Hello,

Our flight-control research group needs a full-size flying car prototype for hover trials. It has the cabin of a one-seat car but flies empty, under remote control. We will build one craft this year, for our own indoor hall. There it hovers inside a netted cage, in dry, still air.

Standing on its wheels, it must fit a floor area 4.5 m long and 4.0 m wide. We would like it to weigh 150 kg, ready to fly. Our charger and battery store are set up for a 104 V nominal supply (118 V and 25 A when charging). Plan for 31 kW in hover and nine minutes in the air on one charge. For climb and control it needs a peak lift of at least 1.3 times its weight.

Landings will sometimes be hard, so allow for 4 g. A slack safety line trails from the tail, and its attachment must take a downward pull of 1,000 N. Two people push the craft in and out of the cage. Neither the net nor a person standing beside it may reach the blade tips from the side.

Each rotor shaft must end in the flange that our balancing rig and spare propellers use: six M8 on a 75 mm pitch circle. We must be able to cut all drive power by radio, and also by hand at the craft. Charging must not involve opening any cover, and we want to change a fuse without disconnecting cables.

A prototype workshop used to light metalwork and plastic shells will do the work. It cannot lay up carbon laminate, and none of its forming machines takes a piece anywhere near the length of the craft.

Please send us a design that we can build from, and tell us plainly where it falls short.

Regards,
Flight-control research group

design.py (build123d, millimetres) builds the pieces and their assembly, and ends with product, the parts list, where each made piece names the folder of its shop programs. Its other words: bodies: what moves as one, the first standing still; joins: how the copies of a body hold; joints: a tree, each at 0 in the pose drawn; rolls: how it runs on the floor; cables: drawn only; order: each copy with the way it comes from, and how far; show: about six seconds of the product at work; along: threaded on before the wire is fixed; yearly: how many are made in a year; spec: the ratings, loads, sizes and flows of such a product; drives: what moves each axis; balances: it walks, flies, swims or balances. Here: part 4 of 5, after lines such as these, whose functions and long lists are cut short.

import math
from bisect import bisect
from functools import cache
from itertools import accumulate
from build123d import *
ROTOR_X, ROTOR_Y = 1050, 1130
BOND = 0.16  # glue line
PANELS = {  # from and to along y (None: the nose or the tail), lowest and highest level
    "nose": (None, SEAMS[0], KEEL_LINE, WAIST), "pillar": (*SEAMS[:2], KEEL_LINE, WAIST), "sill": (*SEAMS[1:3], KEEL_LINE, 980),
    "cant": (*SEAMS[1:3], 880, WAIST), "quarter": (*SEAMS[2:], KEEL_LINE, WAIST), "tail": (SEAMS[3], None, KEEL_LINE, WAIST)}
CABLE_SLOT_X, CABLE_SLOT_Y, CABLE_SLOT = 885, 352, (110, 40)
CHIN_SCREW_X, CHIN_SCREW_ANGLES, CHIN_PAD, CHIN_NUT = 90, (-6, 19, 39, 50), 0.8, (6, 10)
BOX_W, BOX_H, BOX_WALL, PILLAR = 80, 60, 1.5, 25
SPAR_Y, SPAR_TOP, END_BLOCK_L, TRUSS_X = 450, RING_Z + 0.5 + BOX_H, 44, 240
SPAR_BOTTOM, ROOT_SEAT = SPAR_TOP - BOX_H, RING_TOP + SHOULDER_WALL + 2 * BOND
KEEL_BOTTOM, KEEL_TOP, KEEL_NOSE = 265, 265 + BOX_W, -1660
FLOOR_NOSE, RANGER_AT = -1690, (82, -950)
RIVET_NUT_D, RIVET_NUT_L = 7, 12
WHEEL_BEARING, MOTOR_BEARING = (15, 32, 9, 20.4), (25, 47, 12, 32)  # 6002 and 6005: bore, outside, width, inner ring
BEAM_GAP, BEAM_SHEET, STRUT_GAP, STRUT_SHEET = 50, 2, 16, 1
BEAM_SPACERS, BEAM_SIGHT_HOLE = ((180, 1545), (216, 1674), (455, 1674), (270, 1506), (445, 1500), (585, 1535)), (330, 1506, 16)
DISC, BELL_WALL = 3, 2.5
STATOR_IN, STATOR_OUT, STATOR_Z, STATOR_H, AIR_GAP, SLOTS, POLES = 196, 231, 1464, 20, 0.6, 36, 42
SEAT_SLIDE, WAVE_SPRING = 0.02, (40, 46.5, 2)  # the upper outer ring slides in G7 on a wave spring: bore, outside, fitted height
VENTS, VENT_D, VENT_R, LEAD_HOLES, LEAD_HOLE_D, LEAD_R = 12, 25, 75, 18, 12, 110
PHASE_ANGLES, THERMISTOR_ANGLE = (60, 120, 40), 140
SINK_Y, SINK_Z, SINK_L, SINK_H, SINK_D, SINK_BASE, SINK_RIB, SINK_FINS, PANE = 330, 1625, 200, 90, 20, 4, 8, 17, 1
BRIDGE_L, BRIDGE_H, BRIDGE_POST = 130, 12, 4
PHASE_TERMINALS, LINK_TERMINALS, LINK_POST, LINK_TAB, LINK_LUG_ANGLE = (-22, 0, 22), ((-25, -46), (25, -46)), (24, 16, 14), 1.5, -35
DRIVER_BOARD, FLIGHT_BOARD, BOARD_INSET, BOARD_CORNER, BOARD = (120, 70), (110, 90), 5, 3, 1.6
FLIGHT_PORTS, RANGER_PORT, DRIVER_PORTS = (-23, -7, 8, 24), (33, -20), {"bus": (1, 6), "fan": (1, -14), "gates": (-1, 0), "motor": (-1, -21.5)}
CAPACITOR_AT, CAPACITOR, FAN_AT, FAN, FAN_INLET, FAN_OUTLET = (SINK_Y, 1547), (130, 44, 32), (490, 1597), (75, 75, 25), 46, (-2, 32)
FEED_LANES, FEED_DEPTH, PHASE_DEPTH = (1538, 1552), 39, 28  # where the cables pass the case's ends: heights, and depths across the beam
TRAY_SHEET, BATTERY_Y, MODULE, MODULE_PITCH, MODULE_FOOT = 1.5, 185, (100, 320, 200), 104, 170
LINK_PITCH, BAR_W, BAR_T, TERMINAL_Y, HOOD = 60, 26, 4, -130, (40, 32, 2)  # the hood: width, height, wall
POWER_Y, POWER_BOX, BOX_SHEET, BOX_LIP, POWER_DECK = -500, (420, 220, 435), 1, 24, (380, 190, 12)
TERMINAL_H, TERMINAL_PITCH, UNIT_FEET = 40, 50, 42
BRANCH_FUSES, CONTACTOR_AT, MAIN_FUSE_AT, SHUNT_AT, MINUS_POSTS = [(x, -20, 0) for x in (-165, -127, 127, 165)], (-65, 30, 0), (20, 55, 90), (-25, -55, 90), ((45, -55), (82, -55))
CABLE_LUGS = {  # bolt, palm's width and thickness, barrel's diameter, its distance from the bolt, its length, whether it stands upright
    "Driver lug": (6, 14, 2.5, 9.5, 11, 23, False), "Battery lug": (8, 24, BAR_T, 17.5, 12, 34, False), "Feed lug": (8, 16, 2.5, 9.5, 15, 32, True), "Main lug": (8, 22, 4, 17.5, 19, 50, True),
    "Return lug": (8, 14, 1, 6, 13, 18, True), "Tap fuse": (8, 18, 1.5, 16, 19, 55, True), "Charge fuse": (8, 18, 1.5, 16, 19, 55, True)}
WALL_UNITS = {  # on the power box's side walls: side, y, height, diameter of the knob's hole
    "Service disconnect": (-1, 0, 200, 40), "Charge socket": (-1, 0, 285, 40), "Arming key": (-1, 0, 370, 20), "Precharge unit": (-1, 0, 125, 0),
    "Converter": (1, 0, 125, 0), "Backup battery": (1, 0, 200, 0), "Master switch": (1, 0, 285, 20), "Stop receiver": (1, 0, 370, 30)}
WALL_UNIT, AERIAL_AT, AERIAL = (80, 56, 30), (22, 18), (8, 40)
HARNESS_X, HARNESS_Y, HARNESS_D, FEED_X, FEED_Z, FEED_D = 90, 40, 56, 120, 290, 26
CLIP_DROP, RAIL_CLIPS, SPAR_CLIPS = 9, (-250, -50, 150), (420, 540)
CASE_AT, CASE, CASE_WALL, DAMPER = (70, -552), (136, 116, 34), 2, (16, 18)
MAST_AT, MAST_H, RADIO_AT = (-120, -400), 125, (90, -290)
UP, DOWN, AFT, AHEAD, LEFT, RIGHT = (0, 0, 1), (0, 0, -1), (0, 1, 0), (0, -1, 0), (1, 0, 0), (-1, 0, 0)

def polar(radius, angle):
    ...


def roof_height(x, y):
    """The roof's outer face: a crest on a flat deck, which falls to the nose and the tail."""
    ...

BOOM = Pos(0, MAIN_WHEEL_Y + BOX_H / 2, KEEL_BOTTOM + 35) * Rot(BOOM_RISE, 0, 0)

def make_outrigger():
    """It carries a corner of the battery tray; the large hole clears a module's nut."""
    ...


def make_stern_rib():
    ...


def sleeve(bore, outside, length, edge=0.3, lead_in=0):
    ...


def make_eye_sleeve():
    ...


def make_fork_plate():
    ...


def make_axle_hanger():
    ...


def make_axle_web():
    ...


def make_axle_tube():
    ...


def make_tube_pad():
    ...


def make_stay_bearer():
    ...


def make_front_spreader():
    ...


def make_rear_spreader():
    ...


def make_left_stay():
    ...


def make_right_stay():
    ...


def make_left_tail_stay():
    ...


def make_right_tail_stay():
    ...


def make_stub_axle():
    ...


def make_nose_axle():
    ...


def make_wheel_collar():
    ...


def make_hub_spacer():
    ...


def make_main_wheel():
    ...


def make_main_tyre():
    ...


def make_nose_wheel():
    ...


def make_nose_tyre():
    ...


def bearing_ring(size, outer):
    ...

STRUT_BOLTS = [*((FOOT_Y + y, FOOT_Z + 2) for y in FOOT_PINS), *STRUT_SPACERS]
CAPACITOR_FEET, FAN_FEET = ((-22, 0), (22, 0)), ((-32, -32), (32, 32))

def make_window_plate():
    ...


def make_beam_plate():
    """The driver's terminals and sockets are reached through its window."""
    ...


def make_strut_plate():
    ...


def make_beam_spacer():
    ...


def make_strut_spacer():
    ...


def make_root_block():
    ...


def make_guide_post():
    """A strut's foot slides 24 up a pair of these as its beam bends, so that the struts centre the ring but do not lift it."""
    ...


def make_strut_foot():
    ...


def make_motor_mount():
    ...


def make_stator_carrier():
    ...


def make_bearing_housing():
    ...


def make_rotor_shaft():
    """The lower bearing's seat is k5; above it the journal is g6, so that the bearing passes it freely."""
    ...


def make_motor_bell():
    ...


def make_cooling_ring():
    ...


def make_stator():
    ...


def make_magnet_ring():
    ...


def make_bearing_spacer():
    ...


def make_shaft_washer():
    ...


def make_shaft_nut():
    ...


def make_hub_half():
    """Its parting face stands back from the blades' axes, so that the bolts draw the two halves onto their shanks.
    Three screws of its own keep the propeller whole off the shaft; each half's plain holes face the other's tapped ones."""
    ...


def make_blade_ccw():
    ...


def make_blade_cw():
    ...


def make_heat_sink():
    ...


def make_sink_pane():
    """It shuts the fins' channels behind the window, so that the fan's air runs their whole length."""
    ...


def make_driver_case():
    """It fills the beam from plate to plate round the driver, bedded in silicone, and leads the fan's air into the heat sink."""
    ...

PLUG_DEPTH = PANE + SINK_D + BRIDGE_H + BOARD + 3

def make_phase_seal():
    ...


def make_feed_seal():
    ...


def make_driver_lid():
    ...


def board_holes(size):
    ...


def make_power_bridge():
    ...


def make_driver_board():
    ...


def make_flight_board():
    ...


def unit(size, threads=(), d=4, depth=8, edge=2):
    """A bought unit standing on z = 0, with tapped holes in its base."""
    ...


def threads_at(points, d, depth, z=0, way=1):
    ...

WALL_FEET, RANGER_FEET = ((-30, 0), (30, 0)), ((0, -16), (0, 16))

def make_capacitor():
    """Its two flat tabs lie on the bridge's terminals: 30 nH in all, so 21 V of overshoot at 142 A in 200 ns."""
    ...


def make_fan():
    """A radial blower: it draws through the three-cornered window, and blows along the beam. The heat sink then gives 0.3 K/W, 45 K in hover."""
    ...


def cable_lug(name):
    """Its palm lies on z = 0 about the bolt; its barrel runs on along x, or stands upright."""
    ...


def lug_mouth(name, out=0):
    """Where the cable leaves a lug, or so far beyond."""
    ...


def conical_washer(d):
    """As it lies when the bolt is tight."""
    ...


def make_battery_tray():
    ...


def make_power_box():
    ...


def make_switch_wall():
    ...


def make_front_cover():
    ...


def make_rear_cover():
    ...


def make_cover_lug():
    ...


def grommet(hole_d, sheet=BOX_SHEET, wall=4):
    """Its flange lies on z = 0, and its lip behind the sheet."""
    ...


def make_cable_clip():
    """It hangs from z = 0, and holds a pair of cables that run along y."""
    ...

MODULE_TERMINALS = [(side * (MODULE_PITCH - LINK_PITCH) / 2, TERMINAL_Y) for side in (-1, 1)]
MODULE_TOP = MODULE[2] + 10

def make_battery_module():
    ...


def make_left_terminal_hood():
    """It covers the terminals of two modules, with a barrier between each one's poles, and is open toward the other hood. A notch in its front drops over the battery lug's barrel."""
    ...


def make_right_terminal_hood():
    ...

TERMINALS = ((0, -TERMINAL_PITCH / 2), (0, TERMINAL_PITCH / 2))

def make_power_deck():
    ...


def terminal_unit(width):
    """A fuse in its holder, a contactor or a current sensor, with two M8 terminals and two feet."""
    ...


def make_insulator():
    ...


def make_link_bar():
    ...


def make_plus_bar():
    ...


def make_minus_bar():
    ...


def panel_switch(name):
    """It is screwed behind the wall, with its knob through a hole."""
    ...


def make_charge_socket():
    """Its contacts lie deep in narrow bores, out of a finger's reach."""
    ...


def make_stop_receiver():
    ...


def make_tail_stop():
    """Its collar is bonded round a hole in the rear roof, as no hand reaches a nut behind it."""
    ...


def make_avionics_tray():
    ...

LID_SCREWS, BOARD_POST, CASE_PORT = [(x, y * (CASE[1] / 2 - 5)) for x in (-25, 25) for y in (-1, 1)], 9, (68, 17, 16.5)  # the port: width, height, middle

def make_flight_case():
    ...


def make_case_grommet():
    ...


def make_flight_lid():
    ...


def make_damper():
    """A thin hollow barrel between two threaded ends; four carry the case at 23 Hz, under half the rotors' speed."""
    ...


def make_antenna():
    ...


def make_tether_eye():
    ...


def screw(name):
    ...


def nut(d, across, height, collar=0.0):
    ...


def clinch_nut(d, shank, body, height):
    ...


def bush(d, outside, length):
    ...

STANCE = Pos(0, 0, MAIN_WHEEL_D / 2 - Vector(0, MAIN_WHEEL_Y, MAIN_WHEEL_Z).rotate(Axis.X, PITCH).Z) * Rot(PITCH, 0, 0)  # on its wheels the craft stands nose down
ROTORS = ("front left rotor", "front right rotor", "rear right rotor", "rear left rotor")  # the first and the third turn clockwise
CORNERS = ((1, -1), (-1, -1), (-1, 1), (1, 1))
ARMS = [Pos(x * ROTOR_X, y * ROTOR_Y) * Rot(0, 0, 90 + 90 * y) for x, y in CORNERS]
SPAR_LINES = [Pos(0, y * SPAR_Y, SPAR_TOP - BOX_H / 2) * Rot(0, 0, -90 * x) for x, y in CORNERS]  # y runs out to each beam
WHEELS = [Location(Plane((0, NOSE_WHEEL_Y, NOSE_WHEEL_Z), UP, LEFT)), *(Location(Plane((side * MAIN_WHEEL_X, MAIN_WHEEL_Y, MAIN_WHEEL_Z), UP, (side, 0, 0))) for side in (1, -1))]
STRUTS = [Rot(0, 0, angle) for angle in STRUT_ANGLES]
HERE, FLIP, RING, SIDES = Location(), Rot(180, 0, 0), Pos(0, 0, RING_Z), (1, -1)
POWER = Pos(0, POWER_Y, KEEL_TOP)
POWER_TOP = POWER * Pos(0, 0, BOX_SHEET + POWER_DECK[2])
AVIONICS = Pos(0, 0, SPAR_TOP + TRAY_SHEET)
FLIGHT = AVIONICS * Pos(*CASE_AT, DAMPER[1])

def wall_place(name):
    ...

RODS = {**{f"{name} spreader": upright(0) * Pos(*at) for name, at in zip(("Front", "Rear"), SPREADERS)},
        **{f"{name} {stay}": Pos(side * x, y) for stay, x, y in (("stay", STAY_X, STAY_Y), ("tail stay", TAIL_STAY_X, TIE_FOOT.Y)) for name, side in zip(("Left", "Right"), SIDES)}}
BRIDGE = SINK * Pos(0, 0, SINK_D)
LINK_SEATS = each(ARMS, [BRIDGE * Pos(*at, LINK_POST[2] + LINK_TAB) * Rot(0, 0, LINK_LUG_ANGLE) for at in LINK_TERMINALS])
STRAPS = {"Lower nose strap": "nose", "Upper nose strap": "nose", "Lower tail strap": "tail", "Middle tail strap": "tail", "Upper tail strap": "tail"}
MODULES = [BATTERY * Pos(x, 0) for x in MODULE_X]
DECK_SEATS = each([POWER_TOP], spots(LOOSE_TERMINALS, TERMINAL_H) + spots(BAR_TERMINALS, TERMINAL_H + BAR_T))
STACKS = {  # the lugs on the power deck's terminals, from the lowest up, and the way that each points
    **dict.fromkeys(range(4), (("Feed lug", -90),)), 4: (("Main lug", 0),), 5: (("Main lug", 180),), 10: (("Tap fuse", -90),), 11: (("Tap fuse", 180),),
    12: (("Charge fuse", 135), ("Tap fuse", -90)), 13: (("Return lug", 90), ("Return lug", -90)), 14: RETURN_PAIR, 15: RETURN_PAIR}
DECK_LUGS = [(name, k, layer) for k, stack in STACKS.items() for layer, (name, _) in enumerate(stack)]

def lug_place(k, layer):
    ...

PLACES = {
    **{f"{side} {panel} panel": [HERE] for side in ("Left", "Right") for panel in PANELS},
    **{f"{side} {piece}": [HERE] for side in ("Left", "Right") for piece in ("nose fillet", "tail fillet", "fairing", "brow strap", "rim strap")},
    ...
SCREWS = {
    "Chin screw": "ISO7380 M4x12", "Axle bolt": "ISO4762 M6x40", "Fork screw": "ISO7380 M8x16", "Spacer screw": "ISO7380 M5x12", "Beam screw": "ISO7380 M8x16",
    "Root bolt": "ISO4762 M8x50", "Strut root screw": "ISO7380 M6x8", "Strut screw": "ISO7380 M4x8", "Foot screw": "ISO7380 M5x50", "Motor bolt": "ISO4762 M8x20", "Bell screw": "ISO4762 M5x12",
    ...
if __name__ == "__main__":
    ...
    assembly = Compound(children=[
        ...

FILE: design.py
        *[STANCE * at * make_stern_rib() for at in PLACES["Stern rib"]],  # Stern rib
        *[STANCE * at * make_eye_sleeve() for at in PLACES["Eye sleeve"]],  # Eye sleeve
        *[STANCE * at * make_fork_plate() for at in PLACES["Fork plate"]],  # Fork plate
        *[STANCE * at * make_axle_hanger() for at in PLACES["Axle hanger"]],  # Axle hanger
        *[STANCE * at * make_axle_web() for at in PLACES["Axle web"]],  # Axle web
        *[STANCE * at * make_axle_tube() for at in PLACES["Axle tube"]],  # Axle tube
        *[STANCE * at * make_outrigger() for at in PLACES["Outrigger"]],  # Outrigger
        *[STANCE * at * bush(5, RIVET_NUT_D, RIVET_NUT_L) for at in PLACES["Rivet nut"]],  # Rivet nut
        *[STANCE * at * make_front_spreader() for at in PLACES["Front spreader"]],  # Front spreader
        *[STANCE * at * make_rear_spreader() for at in PLACES["Rear spreader"]],  # Rear spreader
        *[STANCE * at * make_left_stay() for at in PLACES["Left stay"]],  # Left stay
        *[STANCE * at * make_right_stay() for at in PLACES["Right stay"]],  # Right stay
        *[STANCE * at * make_left_tail_stay() for at in PLACES["Left tail stay"]],  # Left tail stay
        *[STANCE * at * make_right_tail_stay() for at in PLACES["Right tail stay"]],  # Right tail stay
        *[STANCE * at * make_tube_pad() for at in PLACES["Tube pad"]],  # Tube pad
        *[STANCE * at * make_stay_bearer() for at in PLACES["Stay bearer"]],  # Stay bearer
        *[STANCE * at * make_tether_eye() for at in PLACES["Tether eye"]],  # Tether eye
        *[STANCE * at * nut(8, 13, 6.8, 2.4) for at in PLACES["Eye nut"]],  # Eye nut
        *[STANCE * at * make_stub_axle() for at in PLACES["Stub axle"]],  # Stub axle
        *[STANCE * at * screw(SCREWS["Axle bolt"]) for at in PLACES["Axle bolt"]],  # Axle bolt
        *[STANCE * at * nut(6, 10, 5.2, 1.8) for at in PLACES["Axle bolt nut"]],  # Axle bolt nut
        *[STANCE * at * nut(12, 18, 10.8, 3.6) for at in PLACES["Wheel nut"]],  # Wheel nut
        *[STANCE * at * make_nose_axle() for at in PLACES["Nose axle"]],  # Nose axle
        *[STANCE * at * screw(SCREWS["Fork screw"]) for at in PLACES["Fork screw"]],  # Fork screw
        *[STANCE * at * make_wheel_collar() for at in PLACES["Wheel collar"]],  # Wheel collar
        *[STANCE * at * make_hub_spacer() for at in PLACES["Hub spacer"]],  # Hub spacer
        *[STANCE * at * bearing_ring(WHEEL_BEARING, False) for at in PLACES["Wheel bearing inner"]],  # Wheel bearing inner
        *[STANCE * at * bearing_ring(WHEEL_BEARING, True) for at in PLACES["Wheel bearing outer"]],  # Wheel bearing outer
        *[STANCE * at * make_nose_wheel() for at in PLACES["Nose wheel"]],  # Nose wheel
        *[STANCE * at * make_nose_tyre() for at in PLACES["Nose tyre"]],  # Nose tyre
        *[STANCE * at * make_main_wheel() for at in PLACES["Main wheel"]],  # Main wheel
        *[STANCE * at * make_main_tyre() for at in PLACES["Main tyre"]],  # Main tyre
        *[STANCE * at * make_window_plate() for at in PLACES["Window plate"]],  # Window plate
        *[STANCE * at * make_beam_plate() for at in PLACES["Beam plate"]],  # Beam plate
        *[STANCE * at * make_beam_spacer() for at in PLACES["Beam spacer"]],  # Beam spacer
        *[STANCE * at * screw(SCREWS["Spacer screw"]) for at in PLACES["Spacer screw"]],  # Spacer screw
        *[STANCE * at * screw(SCREWS["Beam screw"]) for at in PLACES["Beam screw"]],  # Beam screw
        *[STANCE * at * make_root_block() for at in PLACES["Root block"]],  # Root block
        *[STANCE * at * screw(SCREWS["Root bolt"]) for at in PLACES["Root bolt"]],  # Root bolt
        *[STANCE * at * make_strut_plate() for at in PLACES["Strut plate"]],  # Strut plate
        *[STANCE * at * make_strut_spacer() for at in PLACES["Strut spacer"]],  # Strut spacer
        *[STANCE * at * make_strut_foot() for at in PLACES["Strut foot"]],  # Strut foot
        *[STANCE * at * screw(SCREWS["Strut root screw"]) for at in PLACES["Strut root screw"]],  # Strut root screw
        *[STANCE * at * screw(SCREWS["Strut screw"]) for at in PLACES["Strut screw"]],  # Strut screw
        *[STANCE * at * make_guide_post() for at in PLACES["Guide post"]],  # Guide post
        *[STANCE * at * screw(SCREWS["Foot screw"]) for at in PLACES["Foot screw"]],  # Foot screw
        *[STANCE * at * make_motor_mount() for at in PLACES["Motor mount"]],  # Motor mount
        *[STANCE * at * screw(SCREWS["Motor bolt"]) for at in PLACES["Motor bolt"]],  # Motor bolt
        *[STANCE * at * make_stator_carrier() for at in PLACES["Stator carrier"]],  # Stator carrier
        *[STANCE * at * make_bearing_housing() for at in PLACES["Bearing housing"]],  # Bearing housing
        *[STANCE * at * make_stator() for at in PLACES["Stator"]],  # Stator
        *[STANCE * at * make_rotor_shaft() for at in PLACES["Rotor shaft"]],  # Rotor shaft
        *[STANCE * at * make_motor_bell() for at in PLACES["Motor bell"]],  # Motor bell
        *[STANCE * at * make_magnet_ring() for at in PLACES["Magnet ring"]],  # Magnet ring
        *[STANCE * at * make_cooling_ring() for at in PLACES["Cooling ring"]],  # Cooling ring
        *[STANCE * at * bearing_ring(MOTOR_BEARING, False) for at in PLACES["Motor bearing inner"]],  # Motor bearing inner
        *[STANCE * at * bearing_ring(MOTOR_BEARING, True) for at in PLACES["Motor bearing outer"]],  # Motor bearing outer
        *[STANCE * at * sleeve(*WAVE_SPRING, 0) for at in PLACES["Wave spring"]],  # Wave spring
        *[STANCE * at * make_bearing_spacer() for at in PLACES["Bearing spacer"]],  # Bearing spacer
        *[STANCE * at * make_shaft_washer() for at in PLACES["Shaft washer"]],  # Shaft washer
        *[STANCE * at * make_shaft_nut() for at in PLACES["Shaft nut"]],  # Shaft nut
        *[STANCE * at * screw(SCREWS["Bell screw"]) for at in PLACES["Bell screw"]],  # Bell screw
        *[STANCE * at * grommet(LEAD_HOLE_D, DISC, 1.8) for at in PLACES["Lead grommet"]],  # Lead grommet
        *[STANCE * at * clinch_nut(4, 5.4, 7.9, 2) for at in PLACES["Bell nut"]],  # Bell nut
        *[STANCE * at * screw(SCREWS["Cooling ring screw"]) for at in PLACES["Cooling ring screw"]],  # Cooling ring screw
        *[STANCE * at * make_hub_half() for at in PLACES["Hub half"]],  # Hub half
        *[STANCE * at * make_blade_cw() for at in PLACES["Blade CW"]],  # Blade CW
        *[STANCE * at * make_blade_ccw() for at in PLACES["Blade CCW"]],  # Blade CCW
        *[STANCE * at * screw(SCREWS["Hub screw"]) for at in PLACES["Hub screw"]],  # Hub screw
        *[STANCE * at * screw(SCREWS["Propeller bolt"]) for at in PLACES["Propeller bolt"]],  # Propeller bolt
        *[STANCE * at * make_sink_pane() for at in PLACES["Sink pane"]],  # Sink pane
        *[STANCE * at * make_heat_sink() for at in PLACES["Heat sink"]],  # Heat sink
        *[STANCE * at * make_power_bridge() for at in PLACES["Power bridge"]],  # Power bridge
        *[STANCE * at * screw(SCREWS["Bridge screw"]) for at in PLACES["Bridge screw"]],  # Bridge screw
        *[STANCE * at * make_driver_board() for at in PLACES["Driver board"]],  # Driver board
        *[STANCE * at * screw(SCREWS["Board screw"]) for at in PLACES["Board screw"]],  # Board screw
        *[STANCE * at * make_capacitor() for at in PLACES["Capacitor"]],  # Capacitor
        *[STANCE * at * screw(SCREWS["Driver screw"]) for at in PLACES["Driver screw"]],  # Driver screw
        *[STANCE * at * make_fan() for at in PLACES["Fan"]],  # Fan
        *[STANCE * at * make_driver_case() for at in PLACES["Driver case"]],  # Driver case
        *[STANCE * at * make_phase_seal() for at in PLACES["Phase seal"]],  # Phase seal
        *[STANCE * at * make_feed_seal() for at in PLACES["Feed seal"]],  # Feed seal
        *[STANCE * at * cable_lug("Driver lug") for at in PLACES["Driver lug"]],  # Driver lug
        *[STANCE * at * conical_washer(6) for at in PLACES["Link washer"]],  # Link washer
        *[STANCE * at * screw(SCREWS["Link bolt"]) for at in PLACES["Link bolt"]],  # Link bolt
        *[STANCE * at * make_driver_lid() for at in PLACES["Driver lid"]],  # Driver lid
        *[STANCE * at * screw(SCREWS["Driver lid screw"]) for at in PLACES["Driver lid screw"]],  # Driver lid screw
        *[STANCE * at * make_battery_tray() for at in PLACES["Battery tray"]],  # Battery tray
        *[STANCE * at * clinch_nut(6, 8.7, 11, 4) for at in PLACES["Battery nut"]],  # Battery nut
        *[STANCE * at * make_battery_module() for at in PLACES["Battery module"]],  # Battery module
        *[STANCE * at * screw(SCREWS["Battery screw"]) for at in PLACES["Battery screw"]],  # Battery screw
        *[STANCE * at * screw(SCREWS["Tray screw"]) for at in PLACES["Tray screw"]],  # Tray screw
        *[STANCE * at * make_link_bar() for at in PLACES["Link bar"]],  # Link bar
        *[STANCE * at * cable_lug("Battery lug") for at in PLACES["Battery lug"]],  # Battery lug
        *[STANCE * at * screw(SCREWS["Battery bolt"]) for at in PLACES["Battery bolt"]],  # Battery bolt
        *[STANCE * at * make_left_terminal_hood() for at in PLACES["Left terminal hood"]],  # Left terminal hood
        *[STANCE * at * make_right_terminal_hood() for at in PLACES["Right terminal hood"]],  # Right terminal hood
        *[STANCE * at * screw(SCREWS["Hood screw"]) for at in PLACES["Hood screw"]],  # Hood screw
        *[STANCE * at * make_power_box() for at in PLACES["Power box"]],  # Power box
        *[STANCE * at * make_switch_wall() for at in PLACES["Switch wall"]],  # Switch wall
        *[STANCE * at * make_cover_lug() for at in PLACES["Cover lug"]],  # Cover lug
        *[STANCE * at * make_front_cover() for at in PLACES["Front cover"]],  # Front cover
        *[STANCE * at * make_rear_cover() for at in PLACES["Rear cover"]],  # Rear cover
        *[STANCE * at * clinch_nut(4, 5.4, 7.9, 2) for at in PLACES["Cover nut"]],  # Cover nut
        *[STANCE * at * screw(SCREWS["Cover screw"]) for at in PLACES["Cover screw"]],  # Cover screw
        *[STANCE * at * grommet(HARNESS_D) for at in PLACES["Harness grommet"]],  # Harness grommet
        *[STANCE * at * grommet(FEED_D) for at in PLACES["Feed grommet"]],  # Feed grommet
        *[STANCE * at * make_cable_clip() for at in PLACES["Cable clip"]],  # Cable clip
        *[STANCE * at * make_power_deck() for at in PLACES["Power deck"]],  # Power deck
        *[STANCE * at * screw(SCREWS["Deck screw"]) for at in PLACES["Deck screw"]],  # Deck screw
        *[STANCE * at * terminal_unit(30) for at in PLACES["Branch fuse"]],  # Branch fuse
        *[STANCE * at * terminal_unit(60) for at in PLACES["Contactor"]],  # Contactor
        *[STANCE * at * terminal_unit(30) for at in PLACES["Main fuse"]],  # Main fuse
        *[STANCE * at * terminal_unit(30) for at in PLACES["Current sensor"]],  # Current sensor
        *[STANCE * at * make_insulator() for at in PLACES["Insulator"]],  # Insulator
        *[STANCE * at * screw(SCREWS["Unit screw"]) for at in PLACES["Unit screw"]],  # Unit screw
        *[STANCE * at * make_plus_bar() for at in PLACES["Plus bar"]],  # Plus bar
        *[STANCE * at * make_minus_bar() for at in PLACES["Minus bar"]],  # Minus bar
        *[STANCE * at * cable_lug("Feed lug") for at in PLACES["Feed lug"]],  # Feed lug
        *[STANCE * at * cable_lug("Main lug") for at in PLACES["Main lug"]],  # Main lug
        *[STANCE * at * cable_lug("Return lug") for at in PLACES["Return lug"]],  # Return lug
        *[STANCE * at * cable_lug("Tap fuse") for at in PLACES["Tap fuse"]],  # Tap fuse
        *[STANCE * at * cable_lug("Charge fuse") for at in PLACES["Charge fuse"]],  # Charge fuse
        *[STANCE * at * conical_washer(8) for at in PLACES["Terminal washer"]],  # Terminal washer
        *[STANCE * at * screw(SCREWS["Terminal bolt"]) for at in PLACES["Terminal bolt"]],  # Terminal bolt
        *[STANCE * at * screw(SCREWS["Post bolt"]) for at in PLACES["Post bolt"]],  # Post bolt
        *[STANCE * at * panel_switch("Service disconnect") for at in PLACES["Service disconnect"]],  # Service disconnect
        *[STANCE * at * make_charge_socket() for at in PLACES["Charge socket"]],  # Charge socket
        *[STANCE * at * panel_switch("Master switch") for at in PLACES["Master switch"]],  # Master switch
        *[STANCE * at * panel_switch("Arming key") for at in PLACES["Arming key"]],  # Arming key
        *[STANCE * at * unit(WALL_UNIT, WALL_FEET) for at in PLACES["Precharge unit"]],  # Precharge unit
        *[STANCE * at * unit(WALL_UNIT, WALL_FEET) for at in PLACES["Converter"]],  # Converter
        *[STANCE * at * unit(WALL_UNIT, WALL_FEET) for at in PLACES["Backup battery"]],  # Backup battery
        *[STANCE * at * make_stop_receiver() for at in PLACES["Stop receiver"]],  # Stop receiver
        *[STANCE * at * make_tail_stop() for at in PLACES["Tail stop"]],  # Tail stop
        *[STANCE * at * screw(SCREWS["Wall screw"]) for at in PLACES["Wall screw"]],  # Wall screw
        *[STANCE * at * make_avionics_tray() for at in PLACES["Avionics tray"]],  # Avionics tray
        *[STANCE * at * clinch_nut(4, 5.4, 7.9, 2) for at in PLACES["Damper nut"]],  # Damper nut
        *[STANCE * at * make_damper() for at in PLACES["Damper"]],  # Damper
        *[STANCE * at * make_flight_case() for at in PLACES["Flight case"]],  # Flight case
        *[STANCE * at * make_case_grommet() for at in PLACES["Case grommet"]],  # Case grommet
        *[STANCE * at * screw(SCREWS["Case screw"]) for at in PLACES["Case screw"]],  # Case screw
        *[STANCE * at * make_flight_board() for at in PLACES["Flight board"]],  # Flight board
        *[STANCE * at * screw(SCREWS["Flight board screw"]) for at in PLACES["Flight board screw"]],  # Flight board screw
        *[STANCE * at * make_flight_lid() for at in PLACES["Flight lid"]],  # Flight lid
        *[STANCE * at * screw(SCREWS["Lid screw"]) for at in PLACES["Lid screw"]],  # Lid screw
        *[STANCE * at * make_antenna() for at in PLACES["Antenna"]],  # Antenna
        *[STANCE * at * screw(SCREWS["Antenna screw"]) for at in PLACES["Antenna screw"]],  # Antenna screw
        *[STANCE * at * unit(WALL_UNIT, WALL_FEET) for at in PLACES["Radio"]],  # Radio
        *[STANCE * at * screw(SCREWS["Radio screw"]) for at in PLACES["Radio screw"]],  # Radio screw
        *[STANCE * at * unit((24, 42, 28), RANGER_FEET, 3) for at in PLACES["Range finder"]],  # Range finder
        *[STANCE * at * screw(SCREWS["Range finder screw"]) for at in PLACES["Range finder screw"]],  # Range finder screw
    ])


# ---------------------------------------------------------------- the product
def place(at):
    return [round(v, 3) for v in (STANCE * Pos(*at)).position]


def way(toward, frame=HERE):
    return [round(v, 5) for v in (STANCE * frame * Pos(*toward)).position - (STANCE * frame).position]


def copies(name, part=0, parts=1):
    """A piece's copies, or one of so many equal shares of them."""
    share = len(PLACES[name]) // parts
    return [f"{name}-{k + 1}" for k in range(part * share, (part + 1) * share)]


def handed(name, arm):
    return copies(f"{name} {('CW', 'CCW')[arm % 2]}", arm // 2, 2)


def put(names, toward, travel, frame=HERE):
    return {"put": [names] if isinstance(names, str) else names, "from": way(toward, frame), "travel": travel}


def group(name, steps, toward, travel, frame=HERE):
    return [{"group": name, "steps": steps}, put("@" + name, toward, travel, frame)]


def driven(names, travel=None):
    """Steps that bring screws and nuts in along their own axes, those of one direction together."""
    steps = {}
    for copy in names:
        name, number = copy.rsplit("-", 1)
        length = float(SCREWS[name].split("x")[1]) + 5 if name in SCREWS else 20
        step = put([], UP, travel or length, PLACES[name][int(number) - 1])
        steps.setdefault(tuple(round(v, 3) for v in step["from"]), step)["put"].append(copy)
    return list(steps.values())


def made(names, material, finish, **more):
    return {name: {"folder": name.lower().replace(" ", "_"), "material": material, "finish": finish, **more} for name in names}


def bought(name, finish, material, grams, threads=()):
    return {"bought": name, "finish": finish, "material": material, "grams": grams, **({"threads": list(threads)} if threads else {})}


def stud(d, length):
    return [{**threads_at([(0, 0)], d, length, way=-1)[0], "male": True}]


def lead(d, finish, *corners):
    """A cable through the corners given, bent round each at a little over three diameters."""
    points, through = [Vector(*c) if not isinstance(c, Location) else c.position for c in corners], []
    runs = [(b - a).normalized() for a, b in zip(points, points[1:])]
    for at, before, after in zip(points[1:], runs, runs[1:]):
        cut = d * max(3.6 * math.tan(math.radians(before.get_angle(after)) / 2), 0.5)
        through += [(at - before * cut, before), (at + after * cut, after)]
    return {"d": d, "finish": finish, "through": [["frame", place(at), way(run)] for at, run in ((points[0], runs[0]), *through, (points[-1], runs[-1]))]}


RED, BLACK, GREY = "red rubber", "black rubber", "grey rubber"


def flight_port(side, k, out=0):
    return FLIGHT * Pos(side * (FLIGHT_BOARD[0] / 2 + out), FLIGHT_PORTS[k], BOARD_POST + BOARD + 3)


def on_wall(name, u, out=0, v=0):
    return wall_place(name) * Pos(u, v, WALL_UNIT[2] + out)

def from_lug(k, layer, straight):
    """A cable's first two points, from a lug on the power deck."""
    return [lug_place(k, layer) * lug_mouth(STACKS[k][layer][0], out) for out in (0, straight)]


def arm_leads(k):
    """Power pair and data bus from the cabin to one driver, and the driver's own leads."""
    arm, side, aft = ARMS[k], CORNERS[k][0], k > 1
    inboard, slot_y, top = (-1, 1)[k % 2], ROTOR_Y - CABLE_SLOT_Y, KEEL_TOP + POWER_BOX[2]
    on, across = lambda *at: arm * Pos(*at), lambda depth: depth - BEAM_GAP / 2
    root = lambda lane: [*(on(inboard * (ROTOR_X - x), slot_y + lane, z) for x, z in ((700, 1372), (850, 1372), (915, 1504))), on(-inboard * lane, slot_y + lane, 1506)]
    port = lambda name, out=0, w=0: arm * BRIDGE * Pos(DRIVER_PORTS[name][0] * (DRIVER_BOARD[0] / 2 + out), DRIVER_PORTS[name][1], BRIDGE_H + BOARD + 3 + w)
    leads = []
    for pole, finish, source in ((0, RED, ((3, 0, 1, 2)[k], 0)), (1, BLACK, (15 - (side < 0), 1 - aft))):
        lane, apart = -12 * (pole == aft), 6 - 12 * pole
        x, y = side * (HARNESS_X + apart), POWER_Y + HARNESS_Y + 24 * aft - 12
        climb = [(x, y, top - 130), (x, y, top + 120), (side * (200 + apart), y + 62 - apart * (not aft), 1262)]
        if aft:
            hung = SPAR_TOP - PILLAR - BOND - CLIP_DROP
            roof = [(side * (TRUSS_X + apart), -320, hung), (side * (TRUSS_X + apart), 230 - apart, hung), (side * 400, CABLE_SLOT_Y - lane, 1372)]
        else:
            hung = SPAR_BOTTOM - BOND - CLIP_DROP
            roof = [(side * 380, -apart - SPAR_Y, hung), (side * (570 + apart / 2), -apart - SPAR_Y, hung), (side * (640 + apart / 2), lane - CABLE_SLOT_Y, 1372)]
        mouth = lambda out: LINK_SEATS[2 * k + pole] * lug_mouth("Driver lug", out)
        fall = (SINK_Z + LINK_TERMINALS[pole][1] - FEED_LANES[pole]) / math.sin(math.radians(-LINK_LUG_ANGLE)) - sum(CABLE_LUGS["Driver lug"][4:6])
        rise = [on(-inboard * lane, 535 + 30 * pole, 1506), on(across(FEED_DEPTH), 470 + 30 * pole, FEED_LANES[pole]), on(across(FEED_DEPTH), 420, FEED_LANES[pole]), mouth(fall), mouth(0)]
        leads.append(lead(10, finish, *from_lug(*source, 130), *climb, *roof, *root(lane), *rise))
    to_slot = [(side * 300, -180, 1430), (side * 270, 230, 1430), (side * 450, CABLE_SLOT_Y - 22, 1400)] if aft else [(side * 450, 12 - CABLE_SLOT_Y, 1410)]
    leads.append(lead(6, GREY, flight_port(side, aft), flight_port(side, aft, 250 - side * CASE_AT[0] - 14 * aft), (side * (335 - 25 * aft), -385, 1478), *to_slot, *root(12),
                      on(-inboard * 12, 578, 1506), on(across(PLUG_DEPTH), 540, 1570), port("bus", 105), port("bus")))
    for v, angle in zip(PHASE_TERMINALS, PHASE_ANGLES):
        start, (x, y, _) = arm * BRIDGE * Pos(-BRIDGE_L / 2 - 14, v, PHASE_DEPTH - PANE - SINK_D), polar(LEAD_R, angle)
        leads.append(lead(8, BLACK, start, start * Pos(-70, 0), on(x, y, SINK_Z + v + 10), on(x, y, STATOR_Z + STATOR_H + 6)))
    x, y, _ = polar(LEAD_R, THERMISTOR_ANGLE)
    leads.append(lead(3, GREY, port("motor"), port("motor", 56), on(8, 175, 1588), on(x, y, 1588), on(x, y, STATOR_Z + STATOR_H + 6)))
    leads.append(lead(3, BLACK, port("fan"), port("fan", 80), port("fan", 80, FAN[2] - PLUG_DEPTH)))
    leads.append(lead(1, GREY, port("gates"), port("gates", 9), port("gates", 9, -8), port("gates", 5, -8)))
    return leads


def cabin_leads():
    """Battery feed, charging, low voltage, stop circuit and sensors."""
    feed = lambda x, y: POWER * Pos(x, y, FEED_Z)
    rear, top = POWER_BOX[1] / 2, KEEL_TOP + POWER_BOX[2]
    pole = lambda k: [PLACES["Battery lug"][k] * lug_mouth("Battery lug", out) for out in (0, 90)]
    coil = lambda y, out=0: POWER_TOP * Pos(CONTACTOR_AT[0] + 22, CONTACTOR_AT[1] + y, TERMINAL_H - 6 + out)
    between = lambda a, b, u, finish=RED: lead(2.5, finish, on_wall(a, u), on_wall(a, u, 22), on_wall(b, u, 22), on_wall(b, u))
    tap = lambda name, u, v, source, finish, d=3: lead(d, finish, on_wall(name, u, 0, v), on_wall(name, u, 45, v), *from_lug(*source, 8 * d)[::-1])
    sensor = lambda out: POWER_TOP * Pos(*SHUNT_AT[:2], TERMINAL_H - 6 + out)
    aloft = lambda side, k: [*((side * (HARNESS_X + 18), POWER_Y + HARNESS_Y, top + z) for z in (-100, 40)), (side * 200, -580, 1120), (side * 255, -545, 1400),
                             flight_port(side, k, 200 - side * CASE_AT[0]), flight_port(side, k)]
    monitor = lambda k, out=0: MODULES[k] * Pos(0, -MODULE[1] / 2 - out, MODULE[2] - 30)
    upright_port = lambda side, out=0: FLIGHT * Pos(side * (RANGER_PORT[0] + out), RANGER_PORT[1], 21)
    knob = PLACES["Tail stop"][0]
    to_knob = lambda name, side: lead(2.5, RED, on_wall(name, 0), on_wall(name, 0, 129), *((side * (HARNESS_X - 18), POWER_Y + HARNESS_Y, top + z) for z in (-40, 120)),
                                      (side * 176, -320, 1262), *((side * 218, y, 1411) for y in (-300, 250)), *((side * 150, y, 1350) for y in (380, 520)),
                                      *((side * 40, y, roof_height(40, y) - 20) for y in (700, 1200)), *(knob * Pos(side * 4, 0, z) for z in (-60, -30)))
    return [
        lead(16, RED, *pole(0), feed(-FEED_X, rear + 120), feed(-FEED_X, rear - 40), on_wall("Service disconnect", 22, 65), on_wall("Service disconnect", 22)),
        lead(16, RED, on_wall("Service disconnect", -22), on_wall("Service disconnect", -22, 90), *from_lug(4, 0, 75)[::-1]),
        lead(16, BLACK, *pole(1), feed(FEED_X, rear + 120), feed(FEED_X, rear - 40), POWER * Pos(FEED_X, 15, 165), *from_lug(5, 0, 62)[::-1]),
        tap("Charge socket", 25, 0, (12, 0), RED, 5), tap("Charge socket", -25, 0, (13, 1), BLACK, 5),
        tap("Converter", 6, 15, (12, 1), RED), tap("Converter", -6, 15, (13, 0), BLACK), tap("Precharge unit", 25, -15, (11, 0), RED), tap("Precharge unit", -25, -15, (10, 0), RED),
        between("Backup battery", "Master switch", 30), between("Master switch", "Converter", 22), between("Backup battery", "Converter", -30, BLACK), between("Master switch", "Converter", -22, GREY),
        between("Converter", "Stop receiver", 14), between("Converter", "Stop receiver", -14, BLACK),
        to_knob("Stop receiver", 1), to_knob("Arming key", -1), between("Arming key", "Precharge unit", 36), between("Precharge unit", "Converter", -7, BLACK),
        lead(2.5, RED, on_wall("Precharge unit", 10), on_wall("Precharge unit", 10, 60), coil(8, 78), coil(8)),
        lead(2.5, BLACK, coil(-8), coil(-8, 60), on_wall("Converter", 0, 60, 24), on_wall("Converter", 0, 0, 24)),
        lead(7, GREY, on_wall("Converter", 0, 0, -15), on_wall("Converter", 0, 36, -15), POWER * Pos(143, 0, 230), *aloft(1, 2)),
        lead(4, GREY, sensor(0), sensor(240), POWER * Pos(-125, 0, 325), *aloft(-1, 2)),
        *(lead(4, GREY, monitor(k), monitor(k, 40), monitor(k + 1, 40) * Pos(-15, 0), monitor(k + 1) * Pos(-15, 0)) for k in range(3)),
        lead(4, GREY, monitor(0) * Pos(-15, 0), monitor(0, 120) * Pos(-15, 0), (-170, -375, 700), (-110, -375, 900), (-90, -588, 1400), (-90, -588, 1486), upright_port(-1, 77), upright_port(-1)),
        lead(4, BLACK, AVIONICS * Pos(MAST_AT[0], MAST_AT[1] - 14, 5), AVIONICS * Pos(MAST_AT[0], MAST_AT[1] - 60, 8), flight_port(-1, 3, 90), flight_port(-1, 3)),
        lead(4, BLACK, AVIONICS * Pos(RADIO_AT[0] + WALL_UNIT[0] / 2, RADIO_AT[1], 15), AVIONICS * Pos(200, RADIO_AT[1], 15), flight_port(1, 3, 75), flight_port(1, 3)),
        lead(4, BLACK, (*RANGER_AT, KEEL_BOTTOM + 28), (*RANGER_AT, 500), (200, -690, 640), (218, -610, 960), (225, -660, 1250), (170, -660, 1400), (170, -660, 1490), upright_port(1, 77), upright_port(1))]


def arm_steps(k):
    """One beam with its motor, driver and struts, built on the bench."""
    arm, mine = ARMS[k], lambda name: copies(name, k, 4)
    up, down = lambda names, travel=70: put(names, UP, travel), lambda names, travel=70: put(names, DOWN, travel)
    across = lambda names, side, travel=60, frame=arm: put(names, (side, 0, 0), travel, frame)
    bearing = lambda n: [mine("Motor bearing inner")[n], mine("Motor bearing outer")[n]]
    rotor = [{"put": mine("Rotor shaft")}, up(mine("Motor bell")), *driven(mine("Bell nut") + mine("Bell screw")), up(mine("Magnet ring")), down(mine("Cooling ring")), *driven(mine("Cooling ring screw"))]
    half, fixings = len(BEAM_SPACERS), mine("Driver screw")
    case = [{"put": mine("Driver case")}, put(mine("Phase seal"), AHEAD, 10, arm), put(mine("Feed seal"), AFT, 10, arm)]
    driver = [{"put": mine("Window plate")}, across(mine("Sink pane"), 1), across(mine("Heat sink"), 1), *driven(fixings[:4]), across(mine("Power bridge"), 1), *driven(mine("Bridge screw")),
              across(mine("Capacitor") + mine("Fan"), 1), *driven(fixings[4:]), across(mine("Driver board"), 1), *driven(mine("Board screw")), *group(f"case {k + 1}", case, LEFT, 60, arm),
              across(mine("Beam spacer") + mine("Root block"), 1), *driven(mine("Spacer screw")[:half] + mine("Beam screw")[2:4])]
    steps = [{"put": mine("Bearing housing")}, down(bearing(0), 20), up(mine("Wave spring") + mine("Bearing spacer")), up(bearing(1), 35), up(mine("Stator carrier")), up(mine("Lead grommet"), 10), down(mine("Stator")),
             *group(f"rotor {k + 1}", rotor, DOWN, 80), up(mine("Shaft washer"), 25), *driven(mine("Shaft nut")), up(mine("Motor mount")), *driven(mine("Motor bolt")),
             *group(f"driver {k + 1}", driver, RIGHT, 200, arm), *driven(mine("Beam screw")[:2]), across(mine("Beam plate"), 1, 150), *driven(mine("Spacer screw")[half:] + mine("Beam screw")[4:])]
    for n, turn in enumerate(STRUTS):
        its, near = lambda name: copies(name, 2 * k + n, 8), len(STRUT_BOLTS)
        steps += [up(its("Strut plate")[0], 130), across(its("Strut spacer") + its("Strut foot"), 1, 30, arm * turn), *driven(its("Strut root screw")[:2] + its("Strut screw")[:near]),
                  up(its("Strut plate")[1], 130), *driven(its("Strut root screw")[2:] + its("Strut screw")[near:])]
    wiring = [across(mine("Driver lug"), 1), *driven(mine("Link washer"), 60), *driven(mine("Link bolt"), 60), across(mine("Driver lid"), 1), *driven(mine("Driver lid screw"))]
    propeller = [{"put": mine("Hub half")[:1]}, up(handed("Blade", k)), up(mine("Hub half")[1:]), *driven(mine("Hub screw"))]
    return [up(mine("Root sleeve"), 20), *group(f"beam {k + 1}", steps, UP, 300), up(mine("Guide post")), *driven(mine("Root bolt") + mine("Foot screw")), *wiring,
            *group(f"propeller {k + 1}", propeller, DOWN, 110), *driven(mine("Propeller bolt"))]


def ring_steps(k):
    mine = lambda name: copies(name, k, 4)
    ribs = [{"put": mine("Strut rib")}, *driven(mine("Foot insert")), put(mine("Ring rib"), UP, 140), put(handed("Upper ring", k), UP, 140), put(mine("Inner band") + mine("Outer band"), DOWN, 30)]
    return [put(mine("Spar saddle"), DOWN, 80), *group(f"ring {k + 1}", ribs, UP, 160), put(mine("Lower ring"), DOWN, 100)]


def spar_steps(k):
    """A spar is welded up from its middle outward, so that the torch reaches round each diaphragm."""
    mine = lambda name: copies(name, k, 4)
    return [put(name, AFT, 40, SPAR_LINES[k]) for name in (mine("Diaphragm")[0], *mine("Spar node"), mine("Diaphragm")[1], *mine("Spar tip"), *mine("Spar end"))]


def wheel_steps(k):
    frame, tyre = WHEELS[k], WHEEL_PARTS[k]
    bearing = lambda n: [f"Wheel bearing {ring}-{2 * k + n}" for ring in ("inner", "outer")]
    return [{"put": tyre[:1]}, put(tyre[1], UP, 70, frame), put(bearing(1), UP, 20, frame), put(f"Hub spacer-{k + 1}", DOWN, 50, frame), put(bearing(2), DOWN, 20, frame)]


def padded(k, toward, travel):
    """A spreader or a stay goes in with its pads welded on."""
    name = list(RODS)[k]
    return group(name.lower(), [{"put": copies(name)}, *driven(copies("Tube pad", k, len(RODS)))], toward, travel)


def side_steps(k):
    """One side's panels; the quarter, the tail and the fin are bonded together first."""
    name, toward, fin = ("Left", "Right")[k], (LEFT, RIGHT)[k], PLACES["Fin"][k]
    pair = lambda piece: [f"{name} {end} {piece}-1" for end in ("front", "rear")]
    wedged = [{"put": [f"Fin-{k + 1}"]}, *(put(wedge, (UP, DOWN)[k], 30, fin) for wedge in pair("wedge"))]
    stern = [{"put": [f"{name} quarter panel-1"]}, put(f"{name} tail panel-1", toward, 200), *group(f"{name.lower()} fin", wedged, AFT, 60, fin), put(pair("cleat"), AHEAD, 30, fin)]
    return [*(put(f"{name} {panel} panel-1", toward, 900) for panel in list(PANELS)[:4]), *group(f"{name.lower()} stern", stern, toward, 900)]


def assembly_order():
    power = [{"put": ["Power box-1"]}, put("Switch wall-1", RIGHT, 40), *driven(copies("Cover lug")), *driven(copies("Cover nut"), 10),
             *(put(f"{name}-1", UP, 45, wall_place(name)) for name in WALL_UNITS), *driven(copies("Wall screw"))]
    lugs = lambda layer: [f"{name}-{[lug for lug in DECK_LUGS if lug[0] == name].index((name, k, n)) + 1}" for name, k, n in DECK_LUGS if n == layer]
    deck = [{"put": ["Power deck-1"]}, put([*copies("Branch fuse"), "Contactor-1", "Main fuse-1", "Current sensor-1", *copies("Insulator")], UP, 50), *driven(copies("Unit screw")),
            put(["Plus bar-1", "Minus bar-1", "Link bar-1"], UP, 30), put(lugs(0), UP, 70), put(lugs(1), UP, 70), *driven(copies("Terminal washer")[:len(DECK_SEATS)]),
            *driven(copies("Terminal bolt") + copies("Post bolt"))]
    avionics = [{"put": ["Avionics tray-1"]}, *driven(copies("Damper nut")), put([*copies("Damper"), "Antenna-1", "Radio-1"], UP, 30), *driven(["Antenna screw-1", *copies("Radio screw")]),
                put("Flight case-1", UP, 40), *driven(copies("Case screw")), put("Flight board-1", UP, 40), *driven(copies("Flight board screw")),
                put("Case grommet-1", LEFT, 10), put("Case grommet-2", RIGHT, 10), put("Flight lid-1", UP, 20), *driven(copies("Lid screw"))]
    lowered = lambda names: {"put": names, "path": [way((0, 0, 440)), way((0, 450, 0)), way((0, 0, 900))]}
    nose_wheel = [*wheel_steps(0), put("Nose axle-1", LEFT, 70), *driven(copies("Wheel collar")[:2])]
    return [
        {"put": ["Keel-1"]}, put("Rear bearer-1", AFT, 80), put("Front bearer-1", UP, 80), put(copies("Outrigger"), UP, 40), put("Fork plate-1", LEFT, 30), put("Fork plate-2", RIGHT, 30), put("Axle web-1", DOWN, 70),
        put("Axle tube-1", DOWN, 50), put("Axle hanger-1", LEFT, 30), put("Axle hanger-2", RIGHT, 30), put("Tail boom-1", AFT, 60), put(copies("Front pillar") + copies("Rear pillar"), UP, 100),
        put(copies("Stern rib"), UP, 40, BOOM), put("Eye sleeve-1", UP, 40, BOOM), put(copies("Spar"), UP, 100), put(copies("Side brace"), AHEAD, 200),
        *(step for k in range(4) for step in spar_steps(k)), put(copies("Longeron") + copies("Tray rail"), UP, 100), put("Tail tie-1", LEFT, 60),
        put([*copies("Knee tie"), "Left front knee-1", "Right front knee-1", *copies("Rear knee")], AHEAD, 70),
        put(copies("Nose brace"), AHEAD, 120), *driven(copies("Rivet nut")), put(copies("Cable clip"), DOWN, 30),
        *(step for k in range(4) for step in ring_steps(k)), put(copies("Lower shoulder"), DOWN, 100),
        put("Pillar bulkhead-1", AHEAD, 1200), put("Nose bulkhead-1", AHEAD, 350), {"put": ["Rear bulkhead-1"], "path": [way((0, 20, 0), BOOM), way((1700, 0, 0))]}, put("Stay bearer-1", UP, 40),
        *group("floor", [{"put": ["Floor-1"]}, put("Range finder-1", UP, 30), *driven(copies("Range finder screw"))], DOWN, 150),
        put("Stern plate-1", DOWN, 40, BOOM), *driven(["Tether eye-1", "Eye nut-1"], 50),
        *group("nose wheel", nose_wheel, DOWN, 220), *driven(copies("Fork screw")), *driven(copies("Stub axle"), 70), *driven(copies("Axle bolt")), *driven(copies("Axle bolt nut")),
        *(step for k in (1, 2) for step in group(f"main wheel {k}", wheel_steps(k), UP, 100, WHEELS[k])), *driven(copies("Wheel collar")[2:], 35), *driven(copies("Wheel nut"), 25),
        *group("battery tray", [{"put": ["Battery tray-1"]}, *driven(copies("Battery nut"))], UP, 60), *driven(copies("Tray screw")[:4]),
        put(copies("Battery module"), UP, 60), *driven(copies("Battery screw")), put(copies("Link bar")[1:] + copies("Battery lug"), UP, 20),
        *driven(copies("Terminal washer")[len(DECK_SEATS):]), *driven(copies("Battery bolt")), *(put(f"{side} terminal hood-1", UP, 40) for side in ("Left", "Right")), *driven(copies("Hood screw")),
        *group("power box", [*power, *group("power deck", deck, AFT, 230)], AFT, 240), lowered(copies("Deck screw")), lowered(["Front cover-1", "Rear cover-1"]),
        *driven(copies("Cover screw")), *driven(copies("Harness grommet") + copies("Feed grommet"), 10),
        *group("avionics", avionics, UP, 60), *driven(copies("Tray screw")[4:]),
        *side_steps(0), *(put(f"{name}-1", RIGHT, 100) for name in STRAPS), *padded(0, RIGHT, 900), *padded(1, RIGHT, 900), *side_steps(1),
        {"put": ["Windscreen-1"], "path": [way((0, 420, 0)), way((0, 0, 600))]}, put(["Left brow strap-1", "Right brow strap-1"], AFT, 40), put(["Left rim strap-1", "Right rim strap-1"], AHEAD, 40),
        *(step for k in range(2, len(RODS)) for step in padded(k, UP, 1200)),
        *(put(f"{name} roof-1", UP, 350) for name in ("Middle", "Front", "Rear")), *driven(["Tail stop-1"], 50), put(copies("Upper shoulder"), UP, 100), put(["Left fairing-1", "Right fairing-1"], UP, 100),
        *(put(f"{name} {end} fillet-1", (sign * x, y, 0), 250) for name, sign in zip(("Left", "Right"), SIDES) for end, x, y in (("nose", -0.37, -0.93), ("tail", 0.1, 1))),
        *driven(copies("Chin nut")), put("Chin plate-1", (0, -0.3, -0.95), 220), *driven(copies("Chin screw")),
        *(step for k in range(4) for step in arm_steps(k))]


def joins():
    one = lambda first, others, how: [[first, other, how] for other in others]
    spars, sides = ("Spar-1", "Spar-1", "Spar-2", "Spar-2"), ("Left", "Right")
    found = [  # TIG welds
        *one("Keel-1", ["Rear bearer-1", "Front bearer-1", *copies("Fork plate"), *copies("Outrigger")], "weld"), *one("Rear bearer-1", ["Axle web-1", "Tail boom-1", *copies("Axle hanger"), *copies("Rear pillar")], "weld"),
        *one("Axle tube-1", ["Axle web-1", *copies("Axle hanger")], "weld"), *one("Front bearer-1", copies("Front pillar"), "weld"),
        *one("Tail boom-1", ["Tail tie-1", "Eye sleeve-1", *copies("Stern rib")], "weld"), *one("Power box-1", ["Switch wall-1", *copies("Cover lug")[:2]], "weld"), *one("Switch wall-1", copies("Cover lug")[2:], "weld"),
        *one("Spar-1", [*copies("Front pillar"), *copies("Tray rail"), *copies("Nose brace"), *copies("Side brace"), "Left front knee-1", "Right front knee-1"], "weld"),
        *one("Spar-2", [*copies("Rear pillar"), *copies("Tray rail"), *copies("Rear knee"), "Tail tie-1"], "weld"), *one("Keel-1", copies("Nose brace"), "weld"), *one("Rear bearer-1", copies("Side brace"), "weld"),
        *(join for n, side in enumerate(sides, 1) for join in one(f"Front pillar-{n}", [f"{side} front knee-1", "Knee tie-1"], "weld") + one(f"Rear pillar-{n}", [f"Rear knee-{n}", "Knee tie-2"], "weld")),
        *(join for k, name in enumerate(RODS) for join in one(f"{name}-1", copies("Tube pad", k, len(RODS)), "weld")),
        # rivet nuts and clinch nuts
        *([member, rivet_nut, "crimp"] for member, rivet_nut in zip([*["Keel-1"] * 3, *copies("Outrigger"), *["Tray rail-2"] * 2, *["Tray rail-1"] * 2], copies("Rivet nut"))),
        *one("Battery tray-1", copies("Battery nut"), "press"), *one("Switch wall-1", copies("Cover nut")[:2], "press"), *one("Power box-1", copies("Cover nut")[2:], "press"),
        *one("Avionics tray-1", copies("Damper nut"), "press"), *([f"{sides[k % 2]} nose panel-1", chin_nut, "crimp"] for k, chin_nut in enumerate(copies("Chin nut"))),
        # toughened methacrylate adhesive on masked faces; polyurethane under the windscreen
        *([member, clip, "glue"] for member, clip in zip([*["Tray rail-1"] * 3, *["Tray rail-2"] * 3, *["Spar-1"] * 4], copies("Cable clip"))), ["Rear bearer-1", "Floor-1", "glue"],
        *one("Keel-1", ["Floor-1", "Nose bulkhead-1", "Stay bearer-1"], "glue"), ["Front bearer-1", "Pillar bulkhead-1", "glue"], *one("Rear bulkhead-1", ["Rear bearer-1", *copies("Rear pillar")], "glue"),
        *one("Stern plate-1", ["Tail boom-1", *copies("Stern rib")], "glue"), *one("Middle roof-1", ["Front roof-1", "Rear roof-1"], "glue"), ["Front roof-1", "Windscreen-1", "glue"], ["Rear roof-1", "Tail stop-1", "glue"],
        *([f"Left {panel} panel-1", f"Right {panel} panel-1", "glue"] for panel in ("nose", "tail")),
        *([f"{name}-1", f"{side} {panel} panel-1", "glue"] for name, panel in STRAPS.items() for side in sides)]
    for n, side in enumerate(sides):
        panel = lambda name: f"{side} {name} panel-1"
        found += [[panel(a), panel(b), "glue"] for a, b in (("nose", "pillar"), ("pillar", "sill"), ("pillar", "cant"), ("sill", "quarter"), ("cant", "quarter"), ("quarter", "tail"))]
        found += [*one(panel("nose"), ["Nose bulkhead-1", "Windscreen-1", f"Tube pad-{2 - n}"], "glue"), [panel("pillar"), "Pillar bulkhead-1", "glue"], ["Stay bearer-1", f"Tube pad-{5 + 2 * n}", "glue"],
                  *one(panel("quarter"), ["Rear bulkhead-1", f"Tube pad-{4 - n}", f"Fin-{n + 1}"], "glue"), [panel("cant"), f"Lower shoulder-{n + 1}", "glue"],
                  [f"Tube pad-{6 + 2 * n}", "Front roof-1", "glue"], [f"Stern rib-{3 + n}", f"Tube pad-{9 + 2 * n}", "glue"], [f"Tube pad-{10 + 2 * n}", "Rear roof-1", "glue"],
                  [f"{side} fairing-1", f"Upper shoulder-{n + 1}", "glue"],
                  *one(f"{side} brow strap-1", [panel("nose"), "Front roof-1"], "glue"), *one(f"{side} rim strap-1", [panel("tail"), "Rear roof-1"], "glue")]
        found += [join for end, name in (("front", "quarter"), ("rear", "tail")) for piece in ("cleat", "wedge") for join in one(f"{side} {end} {piece}-1", [panel(name), f"Fin-{n + 1}"], "glue")]
    for k in range(4):
        mine, upper, side = lambda name: copies(name, k, 4), handed("Upper ring", k)[0], k in (1, 2)
        ribs, (inner, outer) = [*mine("Ring rib"), *mine("Strut rib"), *mine("Inner band"), *mine("Outer band")], mine("Diaphragm")
        lengths = [spars[k], inner, *mine("Spar node"), outer, *mine("Spar tip"), *mine("Spar end")]
        found += [*([a, b, "weld"] for a, b in zip(lengths, lengths[1:])), *one(f"Longeron-{side + 1}", lengths[1:4], "weld")]
        found += [*one(upper, [*ribs, *mine("Lower ring"), f"Upper shoulder-{side + 1}", "Middle roof-1", ("Front roof-1", "Rear roof-1")[k > 1]], "glue"),
                  *one(mine("Lower ring")[0], [*ribs, *mine("Spar saddle"), f"Lower shoulder-{side + 1}"], "glue"), [*mine("Spar end"), *mine("Spar saddle"), "glue"],
                  [upper, f"{sides[side]} {('nose', 'tail')[k > 1]} fillet-1", "glue"],
                  *([mine("Strut rib")[n // 2], insert, "press"] for n, insert in enumerate(mine("Foot insert"))),  # knurled, and melted in with a hot iron
                  [*mine("Stator carrier"), *mine("Stator"), "glue"], [*mine("Motor bell"), *mine("Magnet ring"), "glue"],  # epoxy for 180 C
                  *one(mine("Motor bell")[0], mine("Bell nut"), "press"), [*mine("Rotor shaft"), mine("Motor bearing inner")[0], "press"],
                  [*mine("Bearing housing"), mine("Motor bearing outer")[0], "press"]]  # with retaining compound, as the housing grows when hot
    for k, (wheel, tyre) in enumerate(WHEEL_PARTS):
        found += [*one(wheel, copies("Wheel bearing outer", k, 3), "press"), [wheel, tyre, "glue"]]
    return found


WHEEL_PARTS = (("Nose wheel-1", "Nose tyre-1"), ("Main wheel-1", "Main tyre-1"), ("Main wheel-2", "Main tyre-2"))
WHEEL_NAMES = ("nose wheel", "left wheel", "right wheel")
SPINNING = ("Rotor shaft", "Motor bell", "Magnet ring", "Cooling ring", "Motor bearing inner", "Bearing spacer", "Shaft washer", "Shaft nut", "Bell screw", "Bell nut", "Cooling ring screw", "Hub half", "Hub screw", "Propeller bolt")
PEAK_RPM, RATED_TORQUE, PEAK_TORQUE, PEAK_THRUST, TETHER_PULL = 3300, 24, 34, 610, 1000  # at the rated torque a rotor makes 2800 rpm and 435 N
LANDING = (1840, 2700, 2700)  # on the nose as it drops, and on each main wheel at 4 g
T6, SHEET_ALLOY, WHITE, MATT, SILVER = "aluminium 6061-T6", "aluminium 5052-H32", "white paint", "black paint", "aluminium"
FUSE_TERMINALS = threads_at(TERMINALS, 8, 18, TERMINAL_H, -1)
WALL_THREADS = threads_at(WALL_FEET, 4, 8)


def spin(*turns):
    """The rotors' angles after so many turns each, in their own senses."""
    return {name: 360 * count * (-1, 1)[k % 2] for k, (name, count) in enumerate(zip(ROTORS, turns))}


product = {
    "name": "Four-rotor flying car prototype",
    "yearly": 1,
    "pieces": {
        **made([name for name in PLACES if name.endswith((" panel", " roof"))], "ABS", WHITE),
        **made(("Left nose panel", "Right nose panel"), "ABS", WHITE, inside=MATT),
        **made(("Lower ring", "Upper ring CW", "Upper ring CCW", "Upper shoulder", "Lower shoulder"), "ABS", WHITE),
        **made([name for name in PLACES if name.endswith((" fillet", " fairing", " wedge"))], "PA12", WHITE),
        **made(["Windscreen"], "PC", "clear"),
        **made(["Fin"], "ABS", "grey plastic"),
        **made(("Ring rib", "Strut rib", "Spar saddle", *(name for name in PLACES if name.endswith(" cleat"))), "PA12", "white plastic"),
        **made(("Inner band", "Outer band"), "ABS", "white plastic"),
        **made(["Sink pane"], "PC", "clear"),
        **made(["Driver lid"], "PC", "black plastic"),
        **made(("Chin plate", "Cooling ring", "Driver case", "Flight case", *(name for name in PLACES if name.endswith((" hood", " strap")))), "PA12", "black plastic"),
        **made(["Flight lid"], "ABS", "black plastic"),
        **made(("Nose bulkhead", "Pillar bulkhead", "Rear bulkhead", "Floor", "Stern plate"), "plywood", MATT),
        **made(("Spar", "Longeron", "Keel", "Front bearer", "Rear bearer", "Stay bearer", "Outrigger", "Front pillar", "Rear pillar", "Tail boom", "Tail tie", "Stern rib", "Eye sleeve",
                "Diaphragm", "Spar node", "Spar tip", "Spar end", "Tray rail", "Nose brace", "Side brace", "Left front knee", "Right front knee", "Rear knee", "Knee tie",
                "Fork plate", "Axle hanger", "Axle web", "Axle tube"), T6, MATT),
        **made(("Window plate", "Beam plate", "Strut plate"), "aluminium 7075-T6", MATT),
        **made((*RODS, "Tube pad", "Root sleeve", "Beam spacer", "Strut spacer", "Root block", "Strut foot", "Motor mount", "Stator carrier", "Bearing housing",
                "Motor bell", "Hub half", "Bearing spacer", "Hub spacer", "Wheel collar"), T6, SILVER),
        **made(["Rotor shaft"], "aluminium 7075-T6", SILVER),
        **made(["Stub axle"], "alloy steel 42CrMo4", "zinc steel"),  # from quenched and tempered bar
        **made(("Nose axle", "Shaft washer", "Guide post"), "stainless steel 303", "stainless steel"),
        **made(["Heat sink"], "aluminium 6063-T6", SILVER),
        **made(("Battery tray", "Avionics tray"), SHEET_ALLOY, MATT),
        **made(("Power box", "Switch wall", "Front cover", "Rear cover"), SHEET_ALLOY, "light grey paint"),
        **made(["Cover lug"], T6, "light grey paint"),
        **made(["Power deck"], "phenolic laminate", "brown plastic"),
        **made(("Link bar", "Plus bar", "Minus bar"), "copper", "tin"),
        **made(("Driver board", "Flight board"), "FR4", "green plastic"),
        **{name: {"bought": size} for name, size in SCREWS.items()},
        **{name: {"bought": size} for name, size in (("Eye nut", "ISO7040 M8"), ("Axle bolt nut", "ISO7040 M6"), ("Wheel nut", "ISO7040 M12"), ("Foot insert", "INSERT M5x8"),
                                                     ("Battery nut", "CLINCH M6"), ("Cover nut", "CLINCH M4"), ("Damper nut", "CLINCH M4"), ("Bell nut", "CLINCH M4"))},
        **{f"{name} bearing {ring}": {"bought": size} for name, size in (("Motor", "BEARING 6005"), ("Wheel", "BEARING 6002")) for ring in ("inner", "outer")},
        "Rivet nut": bought("blind rivet nut M5, flush head", "zinc steel", "mild steel S235", 2, threads_at([(0, 0)], 5, RIVET_NUT_L, way=-1)),
        "Chin nut": bought("blind rivet nut M4 for plastics, flush head", SILVER, SHEET_ALLOY, 1, threads_at([(0, 0)], 4, CHIN_NUT[1], way=-1)),
        "Shaft nut": bought("self-locking bearing nut GUK M20 x 1", "zinc steel", "steel C45", 26, threads_at([(0, 0)], 20, 7.6)),
        "Wave spring": bought("bearing wave spring 46.5 x 40, 3.8 high when free, 130 N at 2", "steel", "spring steel", 2),
        **{name: bought(f"conical spring washer DIN 6796 M{d}", "zinc steel", "spring steel", grams) for name, d, grams in (("Link washer", 6, 1.4), ("Terminal washer", 8, 3.1))},
        **{name: bought(f"crimped cable lug {size}", "tin", "copper", grams) for name, size, grams in (
            ("Driver lug", "35 mm2 M6, bimetal", 10), ("Battery lug", "95 mm2 M8", 45), ("Feed lug", "35 mm2 M8, bimetal, angled 90", 13), ("Main lug", "95 mm2 M8, angled 90", 50), ("Return lug", "6 mm2 M8, angled 90", 3))},
        "Tap fuse": bought("fuse 5 A 250 V DC in an M8 terminal-mounted holder", "black plastic", "PBT-GF30", 20),
        "Charge fuse": bought("fuse 32 A 250 V DC in an M8 terminal-mounted holder", "black plastic", "PBT-GF30", 20),
        "Tether eye": bought("eye bolt M8 x 40", "stainless steel", "stainless steel 316", 65, stud(8, 40)),
        "Nose wheel": bought("12 inch wire-spoked wheel for two 6002 bearings", SILVER, T6, 520),
        "Nose tyre": bought("foam-filled tyre 300 x 48", BLACK, "rubber", 600),
        "Main wheel": bought("16 inch three-spoke wheel for two 6002 bearings", "black plastic", "PA6-GF30", 1100),
        "Main tyre": bought("foam-filled block-tread tyre 400 x 62", BLACK, "rubber", 1300),
        "Stator": bought("frameless outrunner motor 100 V 12 kW 40 rpm/V, wound stator 231 x 196 x 20, 36 slots, with thermistor", "copper", "electrical steel M270-35A", 1650),
        "Magnet ring": bought("frameless outrunner motor 100 V 12 kW 40 rpm/V, rotor ring with 42 magnets N42SH", "steel", "mild steel S235", 790),
        **{f"Blade {hand}": bought(f"carbon propeller blade with keyed root for a 1190 mm propeller, {hand}", "light grey paint", "carbon fibre", 230) for hand in ("CW", "CCW")},
        "Power bridge": bought("three-phase MOSFET bridge module 150 V 300 A with 0.15 milliohm low-side shunts and thermistor", "light grey plastic", "PBT-GF30", 260,
                               threads_at(board_holes(DRIVER_BOARD), 3, 9, BRIDGE_H, -1) + threads_at(LINK_TERMINALS, 6, 12, LINK_POST[2], -1)),
        "Capacitor": bought("DC-link film capacitor 470 uF 160 V 90 A rms with flat M6 tabs", "black plastic", "PBT-GF30", 220, threads_at(CAPACITOR_FEET, 4, 12)),
        "Fan": {**bought("radial blower fan 75 x 25, 12 V 6 W", "light grey plastic", "PBT-GF30", 70, threads_at(FAN_FEET, 4, 12)), "inside": "black plastic"},
        "Phase seal": bought("split multi-cable grommet for a 62 x 19 mm port", BLACK, "silicone", 5),
        "Feed seal": bought("split multi-cable grommet for a 110 x 16 mm port", BLACK, "silicone", 8),
        "Battery module": bought("lithium battery module 25.9 V 58 Ah 600 A with protection, thermistor and cell monitor on isolated CAN", "dark grey plastic", "PA6", 10000,
                                 threads_at(MODULE_TERMINALS, 8, 16, MODULE_TOP, -1) + threads_at([(0, TERMINAL_Y)], 4, 10, MODULE[2], -1)),
